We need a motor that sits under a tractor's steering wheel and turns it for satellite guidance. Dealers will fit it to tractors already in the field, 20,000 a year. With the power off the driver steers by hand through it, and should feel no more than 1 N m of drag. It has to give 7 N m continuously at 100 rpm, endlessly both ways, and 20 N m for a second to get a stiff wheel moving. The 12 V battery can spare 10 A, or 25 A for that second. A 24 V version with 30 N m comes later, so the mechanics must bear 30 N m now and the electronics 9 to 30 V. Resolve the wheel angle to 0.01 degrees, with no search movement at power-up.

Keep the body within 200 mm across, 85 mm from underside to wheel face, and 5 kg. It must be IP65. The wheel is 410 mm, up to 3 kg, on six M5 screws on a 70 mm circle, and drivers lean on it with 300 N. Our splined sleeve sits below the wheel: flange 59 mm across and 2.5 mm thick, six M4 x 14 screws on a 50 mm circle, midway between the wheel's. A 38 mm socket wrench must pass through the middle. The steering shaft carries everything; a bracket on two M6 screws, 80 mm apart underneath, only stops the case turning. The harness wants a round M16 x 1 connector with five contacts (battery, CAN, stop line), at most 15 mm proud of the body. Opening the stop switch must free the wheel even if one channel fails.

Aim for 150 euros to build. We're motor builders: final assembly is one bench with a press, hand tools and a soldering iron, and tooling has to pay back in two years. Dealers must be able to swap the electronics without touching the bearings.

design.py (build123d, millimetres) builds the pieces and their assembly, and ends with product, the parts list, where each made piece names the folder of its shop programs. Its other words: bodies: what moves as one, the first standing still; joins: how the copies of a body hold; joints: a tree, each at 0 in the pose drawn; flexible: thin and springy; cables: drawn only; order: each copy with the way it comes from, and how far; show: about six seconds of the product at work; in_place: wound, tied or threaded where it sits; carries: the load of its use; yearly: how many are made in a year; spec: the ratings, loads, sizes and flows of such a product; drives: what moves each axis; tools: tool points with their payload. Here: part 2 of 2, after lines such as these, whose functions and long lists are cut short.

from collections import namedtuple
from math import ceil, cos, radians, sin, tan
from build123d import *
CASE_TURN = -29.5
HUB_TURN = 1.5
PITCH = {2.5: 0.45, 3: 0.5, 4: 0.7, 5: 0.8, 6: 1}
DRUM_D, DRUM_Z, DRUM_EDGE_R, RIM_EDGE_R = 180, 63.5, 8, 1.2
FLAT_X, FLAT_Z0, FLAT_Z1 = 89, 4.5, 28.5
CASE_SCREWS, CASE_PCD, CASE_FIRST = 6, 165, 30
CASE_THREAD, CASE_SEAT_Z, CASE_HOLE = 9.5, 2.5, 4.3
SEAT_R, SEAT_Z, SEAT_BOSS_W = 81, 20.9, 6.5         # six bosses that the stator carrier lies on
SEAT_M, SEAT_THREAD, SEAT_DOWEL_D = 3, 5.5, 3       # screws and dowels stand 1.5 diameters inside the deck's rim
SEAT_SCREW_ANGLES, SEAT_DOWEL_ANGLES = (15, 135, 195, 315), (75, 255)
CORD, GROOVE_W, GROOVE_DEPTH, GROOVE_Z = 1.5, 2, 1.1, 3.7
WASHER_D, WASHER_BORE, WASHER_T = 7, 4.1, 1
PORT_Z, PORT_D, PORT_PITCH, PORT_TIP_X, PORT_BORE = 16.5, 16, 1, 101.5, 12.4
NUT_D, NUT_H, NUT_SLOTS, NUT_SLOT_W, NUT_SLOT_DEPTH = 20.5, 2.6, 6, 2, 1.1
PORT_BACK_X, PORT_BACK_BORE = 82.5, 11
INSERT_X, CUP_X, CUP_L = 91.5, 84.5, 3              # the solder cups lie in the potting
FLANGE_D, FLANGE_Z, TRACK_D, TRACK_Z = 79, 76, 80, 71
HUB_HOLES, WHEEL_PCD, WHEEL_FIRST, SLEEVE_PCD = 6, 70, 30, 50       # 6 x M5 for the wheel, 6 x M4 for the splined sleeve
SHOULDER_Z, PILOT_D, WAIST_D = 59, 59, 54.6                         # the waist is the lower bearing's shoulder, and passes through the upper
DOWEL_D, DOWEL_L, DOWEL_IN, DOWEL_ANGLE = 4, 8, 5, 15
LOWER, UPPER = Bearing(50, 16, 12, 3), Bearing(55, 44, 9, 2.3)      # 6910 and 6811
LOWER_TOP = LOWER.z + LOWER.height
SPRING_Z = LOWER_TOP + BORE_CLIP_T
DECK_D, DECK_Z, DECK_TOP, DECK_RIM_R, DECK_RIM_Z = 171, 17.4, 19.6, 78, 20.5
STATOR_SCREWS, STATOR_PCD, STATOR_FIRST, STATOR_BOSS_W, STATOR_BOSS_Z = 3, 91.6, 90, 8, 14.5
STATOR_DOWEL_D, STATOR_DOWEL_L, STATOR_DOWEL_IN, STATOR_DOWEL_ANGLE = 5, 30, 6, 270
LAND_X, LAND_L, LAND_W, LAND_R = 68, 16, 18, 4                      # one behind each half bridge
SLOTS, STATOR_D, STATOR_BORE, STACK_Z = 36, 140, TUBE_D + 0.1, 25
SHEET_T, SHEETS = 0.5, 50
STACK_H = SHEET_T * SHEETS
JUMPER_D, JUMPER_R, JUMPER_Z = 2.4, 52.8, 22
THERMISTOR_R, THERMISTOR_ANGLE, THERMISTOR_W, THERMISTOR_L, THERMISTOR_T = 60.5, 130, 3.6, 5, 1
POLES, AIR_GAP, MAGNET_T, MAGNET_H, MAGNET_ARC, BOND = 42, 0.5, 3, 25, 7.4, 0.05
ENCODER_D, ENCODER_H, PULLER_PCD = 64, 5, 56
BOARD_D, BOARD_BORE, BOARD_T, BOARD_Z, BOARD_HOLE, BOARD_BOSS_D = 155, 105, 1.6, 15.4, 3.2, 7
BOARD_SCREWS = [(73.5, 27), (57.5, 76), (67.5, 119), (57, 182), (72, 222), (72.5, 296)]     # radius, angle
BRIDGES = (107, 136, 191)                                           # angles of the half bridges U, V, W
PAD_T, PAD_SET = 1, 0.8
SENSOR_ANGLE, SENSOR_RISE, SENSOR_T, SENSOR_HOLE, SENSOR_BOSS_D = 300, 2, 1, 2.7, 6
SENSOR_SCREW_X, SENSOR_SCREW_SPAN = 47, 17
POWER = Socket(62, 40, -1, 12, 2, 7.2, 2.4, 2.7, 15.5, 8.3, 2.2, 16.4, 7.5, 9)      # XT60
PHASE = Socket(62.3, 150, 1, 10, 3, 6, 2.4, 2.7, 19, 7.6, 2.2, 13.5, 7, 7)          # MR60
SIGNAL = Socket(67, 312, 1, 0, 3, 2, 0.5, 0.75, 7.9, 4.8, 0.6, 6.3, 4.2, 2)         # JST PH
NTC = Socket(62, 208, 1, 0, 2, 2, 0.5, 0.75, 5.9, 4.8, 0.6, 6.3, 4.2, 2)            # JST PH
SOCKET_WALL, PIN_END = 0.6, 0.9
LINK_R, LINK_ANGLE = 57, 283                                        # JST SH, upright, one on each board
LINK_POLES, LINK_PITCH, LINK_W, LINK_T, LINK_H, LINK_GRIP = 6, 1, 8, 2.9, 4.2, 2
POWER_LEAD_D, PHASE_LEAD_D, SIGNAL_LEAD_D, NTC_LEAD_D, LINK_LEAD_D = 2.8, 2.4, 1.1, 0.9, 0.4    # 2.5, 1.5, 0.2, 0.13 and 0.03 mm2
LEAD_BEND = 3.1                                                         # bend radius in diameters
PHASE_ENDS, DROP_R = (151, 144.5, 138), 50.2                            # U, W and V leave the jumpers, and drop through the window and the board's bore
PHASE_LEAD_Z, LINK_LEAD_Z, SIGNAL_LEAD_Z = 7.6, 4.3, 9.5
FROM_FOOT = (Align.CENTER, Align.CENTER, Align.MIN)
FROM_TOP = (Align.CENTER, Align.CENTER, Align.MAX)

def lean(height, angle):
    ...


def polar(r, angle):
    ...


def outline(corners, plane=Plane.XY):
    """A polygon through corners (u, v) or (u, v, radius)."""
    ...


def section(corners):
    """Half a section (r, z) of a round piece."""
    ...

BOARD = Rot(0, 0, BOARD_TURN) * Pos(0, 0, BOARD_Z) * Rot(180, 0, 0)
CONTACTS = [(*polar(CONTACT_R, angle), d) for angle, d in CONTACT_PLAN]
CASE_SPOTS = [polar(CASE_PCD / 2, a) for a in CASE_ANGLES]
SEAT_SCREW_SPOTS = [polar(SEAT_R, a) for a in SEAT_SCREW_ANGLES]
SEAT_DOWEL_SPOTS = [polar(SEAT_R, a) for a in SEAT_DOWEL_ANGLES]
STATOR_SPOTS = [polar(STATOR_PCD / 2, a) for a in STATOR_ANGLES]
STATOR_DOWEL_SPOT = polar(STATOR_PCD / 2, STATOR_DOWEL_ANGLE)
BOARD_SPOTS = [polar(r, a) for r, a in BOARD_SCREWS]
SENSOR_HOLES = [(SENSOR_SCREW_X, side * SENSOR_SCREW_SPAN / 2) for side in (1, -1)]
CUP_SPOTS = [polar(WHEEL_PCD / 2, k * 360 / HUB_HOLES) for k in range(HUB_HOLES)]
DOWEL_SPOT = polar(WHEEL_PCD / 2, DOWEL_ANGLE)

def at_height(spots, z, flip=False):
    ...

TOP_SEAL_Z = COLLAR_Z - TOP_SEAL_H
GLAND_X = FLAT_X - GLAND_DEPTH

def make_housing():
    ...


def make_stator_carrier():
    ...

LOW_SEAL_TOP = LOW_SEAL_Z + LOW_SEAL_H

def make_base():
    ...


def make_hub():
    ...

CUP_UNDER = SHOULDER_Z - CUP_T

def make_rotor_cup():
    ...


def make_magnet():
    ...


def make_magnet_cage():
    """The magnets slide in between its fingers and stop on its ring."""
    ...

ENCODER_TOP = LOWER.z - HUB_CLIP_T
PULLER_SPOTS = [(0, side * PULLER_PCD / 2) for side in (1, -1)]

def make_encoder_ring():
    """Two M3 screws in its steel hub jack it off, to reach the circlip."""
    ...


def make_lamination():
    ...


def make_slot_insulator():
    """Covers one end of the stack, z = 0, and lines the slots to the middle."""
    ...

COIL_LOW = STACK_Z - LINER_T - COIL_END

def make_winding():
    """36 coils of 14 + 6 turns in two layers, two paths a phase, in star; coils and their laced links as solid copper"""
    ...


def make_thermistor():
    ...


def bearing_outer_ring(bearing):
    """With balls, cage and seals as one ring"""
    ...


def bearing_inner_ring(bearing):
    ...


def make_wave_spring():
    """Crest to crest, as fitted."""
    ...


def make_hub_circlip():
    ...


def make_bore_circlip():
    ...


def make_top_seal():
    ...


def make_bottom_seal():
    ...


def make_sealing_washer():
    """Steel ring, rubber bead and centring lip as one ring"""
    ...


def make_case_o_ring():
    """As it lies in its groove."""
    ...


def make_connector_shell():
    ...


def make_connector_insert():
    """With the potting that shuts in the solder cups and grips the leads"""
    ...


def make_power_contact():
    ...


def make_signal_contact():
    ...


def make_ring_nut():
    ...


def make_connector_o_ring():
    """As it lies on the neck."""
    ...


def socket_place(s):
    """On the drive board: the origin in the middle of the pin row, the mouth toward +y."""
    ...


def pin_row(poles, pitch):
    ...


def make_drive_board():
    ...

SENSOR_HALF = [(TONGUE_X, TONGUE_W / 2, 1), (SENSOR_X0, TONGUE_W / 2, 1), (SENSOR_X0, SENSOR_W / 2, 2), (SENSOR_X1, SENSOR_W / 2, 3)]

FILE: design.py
SENSOR_OUTLINE = [(x, -y, r) for x, y, r in SENSOR_HALF] + SENSOR_HALF[::-1]


def make_sensor_board():
    with BuildPart() as board:
        extrude(outline(SENSOR_OUTLINE), SENSOR_T, dir=(0, 0, 1))
        with Locations(*at_height(SENSOR_HOLES, SENSOR_T)):
            Hole(SENSOR_HOLE / 2, SENSOR_T)
    return board.part


def make_thermal_pad():
    with BuildPart() as pad:
        with BuildSketch():
            RectangleRounded(LAND_L, LAND_W, LAND_R)
        extrude(amount=PAD_T)
    return pad.part


def keyed_outline(width, z0, z1, y):
    """Two corners on one side are cut off, so that the plug enters one way only."""
    w, key = width / 2, (z1 - z0) / 4
    return outline([(-w, z0), (w - key, z0), (w, z0 + key), (w, z1 - key), (w - key, z1), (-w, z1)], Plane.XZ.offset(-y))


def side_socket(s):
    """Without contacts and mounting legs"""
    with BuildPart() as socket:
        extrude(keyed_outline(s.width, 0, s.height, s.back), s.front - s.back, dir=(0, 1, 0))
        extrude(keyed_outline(s.width - 2 * SOCKET_WALL, SOCKET_WALL, s.height - SOCKET_WALL, s.front - s.stroke), s.front, dir=(0, 1, 0), mode=Mode.SUBTRACT)
        for x in pin_row(s.poles, s.pitch):
            with Locations((x, 0, s.height / 2)):
                Cylinder(s.pin / 2, s.height / 2 + BOARD_T + PIN_END, align=FROM_TOP)
                Box(s.pin, s.back + s.pin / 2, s.pin, align=(Align.CENTER, Align.MIN, Align.CENTER))
    return socket.part


def side_plug(s):
    wall = SOCKET_WALL + 0.05
    with BuildPart() as plug:
        extrude(keyed_outline(s.width - 2 * wall, wall, s.height - wall, s.front - s.stroke + 0.1), s.stroke - 0.1, dir=(0, 1, 0))
        extrude(keyed_outline(s.width, 0.2, s.height, s.front), s.grip, dir=(0, 1, 0))
    return plug.part


def make_encoder_socket():
    with BuildPart() as socket:
        Box(LINK_T, LINK_W, LINK_H, align=FROM_FOOT)
        with Locations((0.1, 0, 1)):
            Box(LINK_T - 1, LINK_W - 1, LINK_H, align=FROM_FOOT, mode=Mode.SUBTRACT)
    return socket.part


def make_encoder_plug():
    with BuildPart() as plug:
        with Locations((0.1, 0, 1.1)):
            Box(LINK_T - 1.1, LINK_W - 1.1, LINK_H - 1.1, align=FROM_FOOT)
        with Locations((0, 0, LINK_H)):
            Box(LINK_T, LINK_W, LINK_GRIP, align=FROM_FOOT)
    return plug.part


# ======================================================================= screws
def socket_screw(m, length, head_d, head_h, key, button=False):
    a, b = m / 2, head_d / 2
    head = [(b, 0.15 * head_h), (0.9 * b, 0.4 * head_h), (0.4 * b, head_h)] if button else [(b, head_h, 0.1 * m)]
    with BuildPart() as screw:
        revolve(section([(0, -length), (0.76 * a, -length), (a, 0.12 * m - length), (a, 0), (b, 0), *head, (0, head_h)]), Axis.Z)
        with BuildSketch(Plane.XY.offset(head_h)):
            RegularPolygon(key / 2, 6, major_radius=False)
        extrude(amount=-0.55 * head_h, mode=Mode.SUBTRACT)
    return screw.part


def dowel_pin(d, length):
    with BuildPart() as dowel:
        Cylinder(d / 2, length, align=FROM_FOOT)
        chamfer(dowel.edges().filter_by(GeomType.CIRCLE), d / 10)
    return dowel.part


# ======================================================================= places
CASE, ROTOR = Rot(0, 0, CASE_TURN), Rot(0, 0, HUB_TURN)
SENSOR = BOARD * Rot(0, 0, SENSOR_ANGLE) * Pos(0, 0, SENSOR_RISE)
LINKS = [SENSOR * Pos(SENSOR_SCREW_X, 0, SENSOR_T), BOARD * Rot(0, 0, LINK_ANGLE) * Pos(LINK_R, 0, BOARD_T)]
THERMISTOR = Rot(0, 0, THERMISTOR_ANGLE) * Pos(THERMISTOR_R, 0, COIL_LOW)
ALONG_PORT = Rot(0, 90, 0)

if __name__ == "__main__":
    lamination, insulator, magnet, pad = make_lamination(), make_slot_insulator(), make_magnet(), make_thermal_pad()
    power_contact, signal_contact, carrier_dowel = make_power_contact(), make_signal_contact(), dowel_pin(SEAT_DOWEL_D, DOWEL_L)
    encoder_socket, encoder_plug, washer = make_encoder_socket(), make_encoder_plug(), make_sealing_washer()
    case_screw, stator_screw, carrier_screw = socket_screw(4, 12, 8, 1.5, 2), socket_screw(4, 35, 7, 4, 3), socket_screw(SEAT_M, 8, 5.5, 3, 2.5)
    cup_screw, board_screw, sensor_screw = socket_screw(4, 12, 7.6, 2.2, 2.5, True), socket_screw(3, 6, 5.7, 1.65, 2, True), socket_screw(2.5, 6, 4.5, 2.5, 2)
    assembly = Compound(children=[
        CASE * make_base(),  # Base-1
        CASE * make_housing(),  # Housing-1
        CASE * make_stator_carrier(),  # Stator carrier-1
        *[CASE * place * carrier_screw for place in at_height(SEAT_SCREW_SPOTS, DECK_Z, flip=True)],  # Carrier screw
        *[CASE * place * carrier_dowel for place in at_height(SEAT_DOWEL_SPOTS, SEAT_Z + DOWEL_IN - DOWEL_L)],  # Carrier dowel
        *[CASE * place * washer for place in at_height(CASE_SPOTS, CASE_SEAT_Z, flip=True)],  # Sealing washer
        *[CASE * place * case_screw for place in at_height(CASE_SPOTS, CASE_SEAT_Z - WASHER_T, flip=True)],  # Case screw
        CASE * Pos(0, 0, GROOVE_Z + GROOVE_W / 2) * make_case_o_ring(),  # Case O-ring-1
        Pos(0, 0, TOP_SEAL_Z) * make_top_seal(),  # Top seal-1
        Pos(0, 0, LOW_SEAL_TOP) * Rot(180, 0, 0) * make_bottom_seal(),  # Bottom seal-1
        CASE * make_connector_shell(),  # Connector shell-1
        CASE * make_connector_insert(),  # Connector insert-1
        *[CASE * Pos(0, y, PORT_Z + z) * power_contact for y, z, d in CONTACTS[:2]],  # Power contact
        *[CASE * Pos(0, y, PORT_Z + z) * signal_contact for y, z, d in CONTACTS[2:]],  # Signal contact
        CASE * Pos(FLAT_X, 0, PORT_Z) * ALONG_PORT * make_ring_nut(),  # Ring nut-1
        CASE * Pos(GLAND_X + CORD / 2 + 0.1, 0, PORT_Z) * ALONG_PORT * make_connector_o_ring(),  # Connector O-ring-1
        Pos(0, 0, LOWER.z) * bearing_outer_ring(LOWER),  # Bearing outer ring-1
        Pos(0, 0, LOWER.z) * bearing_inner_ring(LOWER),  # Bearing inner ring-1
        Pos(0, 0, UPPER.z) * bearing_outer_ring(UPPER),  # Upper bearing outer ring-1
        Pos(0, 0, UPPER.z) * bearing_inner_ring(UPPER),  # Upper bearing inner ring-1
        Pos(0, 0, LOWER_TOP) * make_bore_circlip(),  # Bore circlip-1
        Pos(0, 0, SPRING_Z) * make_wave_spring(),  # Wave spring-1
        *[CASE * Pos(0, 0, STACK_Z + k * SHEET_T) * lamination for k in range(SHEETS)],  # Lamination
        CASE * Pos(0, 0, STACK_Z + STACK_H) * insulator,  # Slot insulator-1
        CASE * Pos(0, 0, STACK_Z) * Rot(180, 0, 0) * insulator,  # Slot insulator-2
        CASE * make_winding(),  # Stator winding-1
        CASE * THERMISTOR * make_thermistor(),  # Thermistor-1
        *[CASE * place * stator_screw for place in at_height(STATOR_SPOTS, STACK_Z + STACK_H)],  # Stator screw
        CASE * Pos(*STATOR_DOWEL_SPOT, STACK_Z - STATOR_DOWEL_IN) * dowel_pin(STATOR_DOWEL_D, STATOR_DOWEL_L),  # Stator dowel-1
        ROTOR * make_hub(),  # Hub-1
        ROTOR * make_rotor_cup(),  # Rotor cup-1
        ROTOR * make_magnet_cage(),  # Magnet cage-1
        *[ROTOR * Rot(0, 0, k * 360 / POLES) * magnet for k in range(POLES)],  # Rotor magnet
        *[ROTOR * place * cup_screw for place in at_height(CUP_SPOTS, CUP_UNDER, flip=True)],  # Cup screw
        ROTOR * Pos(*DOWEL_SPOT, SHOULDER_Z + DOWEL_IN - DOWEL_L) * dowel_pin(DOWEL_D, DOWEL_L),  # Dowel-1
        Pos(0, 0, ENCODER_TOP) * make_hub_circlip(),  # Hub circlip-1
        ROTOR * make_encoder_ring(),  # Encoder ring-1
        *[CASE * BOARD * Rot(0, 0, a) * Pos(LAND_X, 0, -PAD_T) * pad for a in BRIDGES],  # Thermal pad
        CASE * BOARD * make_drive_board(),  # Drive board-1
        *[CASE * BOARD * place * board_screw for place in at_height(BOARD_SPOTS, BOARD_T)],  # Board screw
        CASE * SENSOR * make_sensor_board(),  # Sensor board-1
        *[CASE * SENSOR * place * sensor_screw for place in at_height(SENSOR_HOLES, SENSOR_T)],  # Sensor screw
        CASE * BOARD * socket_place(POWER) * side_socket(POWER),  # Power socket-1
        CASE * BOARD * socket_place(POWER) * side_plug(POWER),  # Power plug-1
        CASE * BOARD * socket_place(PHASE) * side_socket(PHASE),  # Phase socket-1
        CASE * BOARD * socket_place(PHASE) * side_plug(PHASE),  # Phase plug-1
        CASE * BOARD * socket_place(SIGNAL) * side_socket(SIGNAL),  # Signal socket-1
        CASE * BOARD * socket_place(SIGNAL) * side_plug(SIGNAL),  # Signal plug-1
        CASE * BOARD * socket_place(NTC) * side_socket(NTC),  # Thermistor socket-1
        CASE * BOARD * socket_place(NTC) * side_plug(NTC),  # Thermistor plug-1
        *[CASE * place * encoder_socket for place in LINKS],  # Encoder socket
        *[CASE * place * encoder_plug for place in LINKS],  # Encoder plug
    ])


# ======================================================================= product
def copies(name, count):
    return [f"{name}-{k + 1}" for k in range(count)]


def way(place, x, y, z):
    """A direction of that place, in the product's frame."""
    return [round(v, 4) for v in (place * Pos(x, y, z)).position - place.position]


def spot(place, x, y, z):
    return [round(v, 2) for v in (place * Pos(x, y, z)).position]


def plug_in(name, s):
    """Onto the open board from below, and into its socket."""
    return {"put": [name], "path": [way(CASE * BOARD * socket_place(s), 0, s.stroke + 0.5, 0), [0, 0, -BOARD_Z]]}


def lead(d, colour, corners):
    """A wire along corners in the case, bent round at each."""
    corners, radius = [(CASE * Pos(*corner)).position for corner in corners], LEAD_BEND * d
    runs = [(b - a).normalized() for a, b in zip(corners, corners[1:])]
    stations = [(corners[0], runs[0])]
    for corner, before, after in zip(corners[1:], runs, runs[1:]):
        turn, axis = before.get_angle(after), Axis((0, 0, 0), before.cross(after))
        inward, steps = before.rotate(axis, 90) * radius, ceil(turn / 20)
        centre = corner - before * lean(radius, turn / 2) + inward
        stations += [(centre - inward.rotate(axis, turn * k / steps), before.rotate(axis, turn * k / steps)) for k in range(steps + 1)]
    return {"d": d, "finish": f"{colour} plastic", "through": [["case", list(point), list(heading)] for point, heading in [*stations, (corners[-1], runs[-1])]]}


def behind_plug(s, pole, distance=0, rise=0):
    """On the line of a plug's pole, counted from the inside of the ring; rise is away from the board."""
    return spot(BOARD * socket_place(s), s.facing * pin_row(s.poles, s.pitch)[pole], s.front + s.grip + distance, s.height / 2 + rise)


def from_contact(k, turn_x):
    """Straight out of the potting, to the first bend."""
    y, z, _ = CONTACTS[k]
    return [(x, y, PORT_Z + z) for x in (CUP_X, turn_x)]


def power_lead(contact, colour, turn_x, bow):
    """Down through the board's notch, and in a bow to the power plug."""
    return lead(POWER_LEAD_D, colour, [*from_contact(contact, turn_x), bow, behind_plug(POWER, contact, 5, 1), behind_plug(POWER, contact)])


def signal_lead(contact, pole, colour, turn_x, low_x):
    """Down through the board's notch, and along the ring to the signal plug."""
    return lead(SIGNAL_LEAD_D, colour, [*from_contact(contact, turn_x), (low_x, CONTACTS[contact][0] + 2, SIGNAL_LEAD_Z), behind_plug(SIGNAL, pole, 7, 1.5), behind_plug(SIGNAL, pole)])


def phase_lead(pole, colour):
    """From the jumpers through the deck's window and the board's bore, then under the board to the phase plug."""
    angle = PHASE_ENDS[pole]
    drop = [(*polar(JUMPER_R - 0.5, angle), JUMPER_Z - 0.8), (*polar(DROP_R, angle), DECK_Z + 0.8), (*polar(DROP_R, angle), PHASE_LEAD_Z)]
    return lead(PHASE_LEAD_D, colour, [*drop, behind_plug(PHASE, pole, 8 + 2 * pole, 1.5), behind_plug(PHASE, pole)])


def thermistor_lead(pole):
    """Through the window and the bore, and in a loop to its plug."""
    y, end = 0.7 - 1.4 * pole, -THERMISTOR_L / 2
    bead = [spot(THERMISTOR, x, y, z) for x, z in ((end, -THERMISTOR_T / 2), (end - 2.5, -THERMISTOR_T / 2), (DROP_R + 0.6 - THERMISTOR_R, -4.5))]
    loop = [(*corner, SIGNAL_LEAD_Z + 1.2 * pole) for corner in (bead[-1][:2], polar(56, 120 - 2.5 * pole))]
    return lead(NTC_LEAD_D, "white", [*bead, *loop, behind_plug(NTC, pole, 9 + 1.5 * pole), behind_plug(NTC, pole)])


def encoder_lead(y):
    start, end = [spot(place, 0, y, LINK_H + LINK_GRIP) for place in LINKS]
    return lead(LINK_LEAD_D, "grey", [start, (*start[:2], LINK_LEAD_Z), (*end[:2], LINK_LEAD_Z), end])


UP, DOWN, OUTWARD = [0, 0, 1], [0, 0, -1], way(CASE, 1, 0, 0)
CONNECTOR = "circular panel plug M16x1, front mounting, potted with leads, 5 contacts (2 x 25 A, 3 x 3 A), IP67"
CONNECTOR_PARTS = ["Connector shell-1", "Connector insert-1", *copies("Power contact", 2), *copies("Signal contact", 3)]
# The bearings lie behind the lip seals; their own seals don't touch, so that the dead motor is light to steer
BEARING, UPPER_BEARING = "deep-groove ball bearing 6910-2RZ C3, 50 x 72 x 12", "deep-groove ball bearing 6811-2RZ C3, 55 x 72 x 9"
LAMINATIONS, MAGNETS = copies("Lamination", SHEETS), copies("Rotor magnet", POLES)
CARRIER_DOWELS = copies("Carrier dowel", len(SEAT_DOWEL_ANGLES))
BOARD_SOCKETS = ["Power socket-1", "Phase socket-1", "Signal socket-1", "Thermistor socket-1", "Encoder socket-2"]

product = {
    "name": "Direct-drive steering-wheel motor",
    "yearly": 20000,
    "pieces": {
        "Housing": {"folder": "housing", "material": "aluminium A380", "finish": "#303032 paint"},
        "Base": {"folder": "base", "material": "aluminium A380", "finish": "#303032 paint"},
        "Stator carrier": {"folder": "stator_carrier", "material": "aluminium A380", "finish": "aluminium"},
        # both seal tracks are plunge-turned without lead, polished and hard anodised (about 450 HV); journals, pilot, dowel hole and threads are masked
        "Hub": {"folder": "hub", "material": "aluminium 6061-T6", "finish": "#2c2c2e anodised"},
        "Rotor cup": {"folder": "rotor_cup", "material": "steel DC01", "finish": "zinc steel"},
        # the strip comes annealed, with an insulating C5 coat on both sides
        "Lamination": {"folder": "lamination", "material": "electrical steel M400-50A", "finish": "steel"},
        "Slot insulator": {"folder": "slot_insulator", "material": "PA6-GF30", "finish": "black plastic"},
        "Magnet cage": {"folder": "magnet_cage", "material": "PA6-GF30", "finish": "black plastic"},
        "Drive board": {"folder": "drive_board", "material": "FR4", "finish": "green plastic"},
        "Sensor board": {"folder": "sensor_board", "material": "FR4", "finish": "green plastic"},
        "Thermal pad": {"folder": "thermal_pad", "material": "silicone", "finish": "#8fa8c8 plastic"},
        "Stator winding": {"bought": "enamelled copper wire 0.95 mm, class 180, for the motor's three-phase winding", "material": "copper", "finish": "copper", "grams": 360},
        "Rotor magnet": {"bought": "NdFeB N42SH motor arc magnet 25 x 9 x 3, nickel plated", "material": "steel", "finish": "nickel", "grams": 5.2},
        "Thermistor": {"bought": "NTC thermistor 10k, flat, 150 C", "finish": "black plastic", "grams": 0.05},
        "Encoder ring": {"bought": "magnetic encoder ring 50 x 64 x 5, 14 poles, bonded NdFeB on a steel hub, 50 mT at 3.5 mm", "finish": "#4a4038 plastic", "grams": 34,
                         "threads": [{"male": False, "d": 3, "pitch": PITCH[3], "from": [x, y, ENCODER_TOP - ENCODER_H], "to": [x, y, ENCODER_TOP]} for x, y in PULLER_SPOTS]},
        "Bearing outer ring": {"bought": BEARING, "material": "bearing steel 100Cr6", "finish": "steel", "grams": 90},
        "Bearing inner ring": {"bought": BEARING, "material": "bearing steel 100Cr6", "finish": "steel", "grams": 42},
        "Upper bearing outer ring": {"bought": UPPER_BEARING, "material": "bearing steel 100Cr6", "finish": "steel", "grams": 56},
        "Upper bearing inner ring": {"bought": UPPER_BEARING, "material": "bearing steel 100Cr6", "finish": "steel", "grams": 27},
        "Wave spring": {"bought": "crest-to-crest wave spring 66 x 71, free 18.5, 150 N at 13.5", "material": "spring steel", "finish": "steel", "grams": 12, "flexible": True},
        "Hub circlip": {"bought": "circlip DIN 471 50 x 2", "material": "spring steel", "finish": "blackened steel", "grams": 10, "flexible": True},
        "Bore circlip": {"bought": "circlip DIN 472 72 x 2.5", "material": "spring steel", "finish": "blackened steel", "grams": 18, "flexible": True},
        "Top seal": {"bought": "shaft seal DIN 3760 AS 80 x 95 x 8 NBR, with dust lip, greased", "material": "rubber NBR", "finish": "black rubber", "grams": 24},
        "Bottom seal": {"bought": "shaft seal DIN 3760 AS 50 x 72 x 7 NBR, with dust lip, greased", "material": "rubber NBR", "finish": "black rubber", "grams": 21},
        "Case O-ring": {"bought": "O-ring 170 x 1.5 NBR", "material": "rubber NBR", "finish": "black rubber", "grams": 2},
        "Connector O-ring": {"bought": "O-ring 14 x 1.5 NBR", "material": "rubber NBR", "finish": "black rubber", "grams": 0.1},
        "Connector shell": {"bought": CONNECTOR, "material": "brass", "finish": "chrome", "grams": 13,
                            "threads": [{"male": True, "d": PORT_D, "pitch": PORT_PITCH, "from": [a, 0, PORT_Z], "to": [b, 0, PORT_Z]} for a, b in ((PORT_BACK_X, GLAND_X), (FLAT_X, PORT_TIP_X))]},
        "Connector insert": {"bought": CONNECTOR, "material": "PBT-GF30", "finish": "#3a3010 plastic", "grams": 2},
        "Power contact": {"bought": CONNECTOR, "material": "brass", "finish": "gold", "grams": 0.4},
        "Signal contact": {"bought": CONNECTOR, "material": "brass", "finish": "gold", "grams": 0.13},
        "Ring nut": {"bought": "slotted ring nut M16x1, nickel-plated brass", "material": "brass", "finish": "chrome", "grams": 2.5,
                     "threads": [{"male": False, "d": PORT_D, "pitch": PORT_PITCH, "from": [0, 0, 0], "to": [0, 0, NUT_H]}]},
        "Power socket": {"bought": "board connector XT60PW-M, 30 A, 60 A peak", "finish": "yellow plastic", "grams": 4},
        "Power plug": {"bought": "plug XT60-F, 30 A, 60 A peak", "finish": "yellow plastic", "grams": 3.5},
        "Phase socket": {"bought": "board connector MR60PW-M, 30 A, 60 A peak", "finish": "yellow plastic", "grams": 5},
        "Phase plug": {"bought": "plug MR60-F, 30 A, 60 A peak", "finish": "yellow plastic", "grams": 4},
        "Signal socket": {"bought": "board connector JST S3B-PH-K", "finish": "white plastic", "grams": 0.2},
        "Signal plug": {"bought": "plug JST PHR-3", "finish": "white plastic", "grams": 0.1},
        "Thermistor socket": {"bought": "board connector JST S2B-PH-K", "finish": "white plastic", "grams": 0.2},
        "Thermistor plug": {"bought": "plug JST PHR-2", "finish": "white plastic", "grams": 0.1},
        "Encoder socket": {"bought": "board connector JST BM06B-SRSS-TB", "finish": "white plastic", "grams": 0.1},
        "Encoder plug": {"bought": "plug JST SHR-06V-S", "finish": "white plastic", "grams": 0.1},
        "Sealing washer": {"bought": "self-centring bonded seal M4, 4.5 x 7 x 1, steel and NBR", "material": "steel", "finish": "blackened steel", "grams": 0.2},
        # all screws and the ring nut are set with medium thread locker, which is not drawn
        "Case screw": {"bought": "extra-low-head hex socket screw M4x12, head 8 x 1.5, black zinc", "material": "steel", "finish": "blackened steel", "grams": 1.7,
                       "threads": [{"male": True, "d": 4, "pitch": PITCH[4], "from": [0, 0, 0], "to": [0, 0, -12]}]},
        "Carrier screw": {"bought": "ISO4762 M3x8"},
        "Stator screw": {"bought": "ISO4762 M4x35"},
        "Cup screw": {"bought": "ISO7380 M4x12"},
        "Board screw": {"bought": "ISO7380 M3x6"},
        "Sensor screw": {"bought": "ISO4762 M2.5x6"},
        "Dowel": {"bought": "ISO2338 4x8"},
        "Carrier dowel": {"bought": "ISO2338 3x8"},
        "Stator dowel": {"bought": "ISO2338 5x30"},
    },
    "bodies": {
        "case": ["Base-1"],
        "rotor": ["Hub-1", "Rotor cup-1", "Magnet cage-1", *MAGNETS, *copies("Cup screw", HUB_HOLES), "Dowel-1", "Hub circlip-1", "Encoder ring-1", "Bearing inner ring-1", "Upper bearing inner ring-1"],
    },
    "joins": [
        ["Magnet cage-1", "Rotor cup-1", "glue"],   # on the step, centred by a mandrel, with dabs of neutral-cure silicone that let it grow
        *[[piece, "Rotor cup-1", "glue"] for piece in MAGNETS],
        *[[piece, "Hub-1", "press"] for piece in ("Bearing inner ring-1", "Upper bearing inner ring-1", "Dowel-1")],
        ["Encoder ring-1", "Hub-1", "glue"],        # a retaining compound of medium strength, which jacking screws part
        # the sheets interlock; the stack is bonded on the tube with retaining compound, and its dowel alone bears 30 N m (655 N)
        *[[below, above, "press"] for below, above in zip(LAMINATIONS, LAMINATIONS[1:])],
        *[[sheet, "Stator carrier-1", "glue"] for sheet in LAMINATIONS],
        ["Stator dowel-1", "Stator carrier-1", "press"],
        *[[dowel, "Housing-1", "press"] for dowel in CARRIER_DOWELS],
        ["Top seal-1", "Housing-1", "press"],
        ["Bottom seal-1", "Base-1", "press"],
        ["Thermistor-1", "Stator winding-1", "glue"],
        *[[pad, "Stator carrier-1", "glue"] for pad in copies("Thermal pad", len(BRIDGES))],
        *[[contact, "Connector insert-1", "press"] for contact in CONNECTOR_PARTS[2:]],
        *[[socket, "Drive board-1", "solder"] for socket in BOARD_SOCKETS],
        ["Encoder socket-1", "Sensor board-1", "solder"],
        # the plugs hold by their sprung contacts and a dab of silicone
        *[[socket.replace("socket", "plug"), socket, "press"] for socket in [*BOARD_SOCKETS, "Encoder socket-1"]],
    ],
    "joints": [{"name": "steer", "type": "hinge", "on": "case", "moves": "rotor", "at": [0, 0, FLANGE_Z], "axis": UP}],
    # 0.65 N m/A, 0.32 mH and 0.113 ohm a phase, 0.14 ohm at 70 C with its bridge. 7 N m and 0.8 of drag take 12 A and lose 30 W;
    # at 100 rpm they need 6.3 V of the 6.6 V that the bridge makes of 12 V. 20 N m takes 33 A, and draws 19 A from the battery at rest, 25 A at 30 rpm.
    "drives": [{"joint": "steer", "by": ["Stator winding-1", "Rotor magnet-1"], "rated": 7, "peak": 20, "speed": 600, "brake": False}],
    "tools": [{"on": "Hub-1", "at": [0, 0, FLANGE_Z], "payload_kg": 3}],
    "carries": [{"on": ["Hub-1"], "newtons": 300}],
    # Rails
    #   Battery: the vehicle's 12 V (the electronics bear 9 to 30 V), 10 A; the controller allows 25 A for a second.
    #     Connector (25 A), red and black leads (2.5 mm2), power plug (30 A), 20 A fuse, which guards them all, and reverse-polarity transistor.
    #   8 V, 0.6 A: step-down converter on the battery rail; feeds the three gate drivers through the stop transistor.
    #   3.3 V, 0.15 A: regulator on the 8 V rail; controller, current amplifiers, CAN transceiver and encoder.
    # Loads and inputs
    #   Motor: three MOSFET half bridges with 2 milliohm shunts, 12 A rated, 33 A peak for a second; phase plug (60 A peak) and three leads. There is no brake or fan.
    #   Encoder: the controller's SPI and 3.3 V; six wires between the two encoder plugs.
    #   Winding thermistor: an analogue input; thermistor plug and white pair. The board's thermistor is on the board.
    #   Commands: CAN transceiver that bears 60 V on the bus; signal plug, yellow and green leads.
    #   Stop: the switch in the cab opens the enable line (signal plug, blue lead; 6 mA closed, off below 1.2 mA). Two channels each leave the wheel free:
    #     one cuts the gate drivers' rail, the other stops the timer by its break input. The controller reads both, and tries the cut before it steers.
    "cables": [
        power_lead(0, "red", 77.5, (67, -3.5, 8)),
        power_lead(1, "black", 78.5, (70.5, -8.5, 8)),
        signal_lead(2, 0, "yellow", 77, 71),
        signal_lead(4, 1, "green", 80, 75),
        signal_lead(3, 2, "blue", 80, 77),
        *[phase_lead(pole, colour) for pole, colour in enumerate(("yellow", "blue", "green"))],
        *[thermistor_lead(pole) for pole in range(NTC.poles)],
        *[encoder_lead(y) for y in pin_row(LINK_POLES, LINK_PITCH)],
    ],

    "spec": {
        "size": [182, DRUM_D, FLANGE_Z],
        "grams": 4400,
        "mates": [["Hub-1", f"PCD {WHEEL_PCD}"], ["Hub-1", f"PCD {SLEEVE_PCD}"], ["Base-1", "M6"], ["Connector shell-1", "M16x1"]],
        "volts": 12, "watts": 120, "ip": 65,
        "loads": [{"joint": "steer", "newton_metres": 30}, {"on": "Hub-1", "newtons": 300, "way": DOWN, "at": [WHEEL_PCD / 2, 0, FLANGE_Z]}],
    },
    "order": [
        {"group": "stator", "steps": [
            {"put": LAMINATIONS[:1]},
            *[{"put": [sheet], "from": UP, "travel": 5} for sheet in LAMINATIONS[1:]],
            {"put": ["Slot insulator-1"], "from": UP, "travel": 15},
            {"put": ["Slot insulator-2"], "from": DOWN, "travel": 15},
            # the varnish that bonds sheets and coils after winding is not drawn
            {"put": ["Stator winding-1"], "in_place": "wound"},
            {"put": ["Thermistor-1"], "from": DOWN, "travel": 10}]},
        {"group": "rotor", "steps": [
            {"put": ["Rotor cup-1"]},
            {"put": ["Magnet cage-1"], "from": DOWN, "travel": 30},
            {"put": MAGNETS, "from": DOWN, "travel": 30}]},
        {"group": "spindle", "steps": [
            {"put": ["Hub-1"]},
            {"put": ["Dowel-1"], "from": DOWN, "travel": 65},
            {"put": ["@rotor"], "from": DOWN, "travel": 62},
            {"put": copies("Cup screw", HUB_HOLES), "from": DOWN, "travel": 70},
            {"put": ["Upper bearing outer ring-1", "Upper bearing inner ring-1"], "from": DOWN, "travel": 55}]},
        {"group": "sensor", "steps": [{"put": ["Sensor board-1"]}, {"put": ["Encoder socket-1"], "from": DOWN, "travel": 5}]},
        {"group": "drive", "steps": [{"put": ["Drive board-1"]}, {"put": BOARD_SOCKETS, "from": DOWN, "travel": 8}]},
        {"group": "drum", "steps": [{"put": ["Housing-1"]}, {"put": CARRIER_DOWELS, "from": DOWN, "travel": 28}]},
        {"group": "connector", "steps": [{"put": CONNECTOR_PARTS}, {"put": ["Connector O-ring-1"], "from": way(CASE, -1, 0, 0), "travel": 8}]},
        {"group": "bottom", "steps": [
            {"put": ["Base-1"]},
            {"put": ["Case O-ring-1"], "from": UP, "travel": 15},
            {"put": ["Bottom seal-1"], "from": DOWN, "travel": 12}]},
        {"put": ["Stator carrier-1"]},
        {"put": ["Stator dowel-1"], "from": UP, "travel": 36},
        {"put": ["Bearing outer ring-1", "Bearing inner ring-1"], "from": UP, "travel": 40},
        {"put": ["Bore circlip-1"], "from": UP, "travel": 28},
        {"put": ["Wave spring-1"], "from": UP, "travel": 26},
        # its two plugs hang on their leads, and drop through the deck's window ahead of it
        {"put": ["@stator"], "from": UP, "travel": 36},
        {"put": copies("Stator screw", STATOR_SCREWS), "from": UP, "travel": 42},
        # on a guided press, with the lower inner ring backed from below
        {"put": ["@spindle"], "from": UP, "travel": 58},
        {"put": ["Hub circlip-1"], "from": DOWN, "travel": 20},
        {"put": ["Encoder ring-1"], "from": DOWN, "travel": 18},
        # the housing carries no lead; from here on the motor lies on its collar, and the work is done in the open bottom
        {"put": ["@drum"], "from": UP, "travel": 80},
        {"put": copies("Carrier screw", len(SEAT_SCREW_ANGLES)), "from": DOWN, "travel": 32},
        # the signal plug and the two tinned battery leads pass the tapped hole, and hang free while it is screwed in; the power plug is then soldered on, outside the rim
        {"put": ["@connector"], "from": OUTWARD, "travel": 12},
        {"put": ["Ring nut-1"], "from": OUTWARD, "travel": 15},
        {"put": ["@sensor"], "from": DOWN, "travel": 16},
        {"put": copies("Sensor screw", 2), "from": DOWN, "travel": 20},
        {"put": copies("Thermal pad", len(BRIDGES)), "from": DOWN, "travel": 18},
        {"put": ["@drive"], "from": DOWN, "travel": 18},
        {"put": copies("Board screw", len(BOARD_SCREWS)), "from": DOWN, "travel": 22},
        {"put": copies("Encoder plug", 2), "from": DOWN, "travel": 14},
        plug_in("Phase plug-1", PHASE),
        plug_in("Thermistor plug-1", NTC),
        plug_in("Power plug-1", POWER),
        plug_in("Signal plug-1", SIGNAL),
        # the motor is calibrated and tested open; heat paste goes on the carrier's foot
        {"put": ["@bottom"], "from": DOWN, "travel": 20},
        {"put": copies("Sealing washer", CASE_SCREWS), "from": DOWN, "travel": 5},
        {"put": copies("Case screw", CASE_SCREWS), "from": DOWN, "travel": 20},
        {"put": ["Top seal-1"], "from": UP, "travel": 15},
    ],
    "show": [{"move": {"steer": 450}, "seconds": 2}, {"move": {"steer": -450}, "seconds": 3}, {"move": {"steer": 0}, "seconds": 1.5}],
}
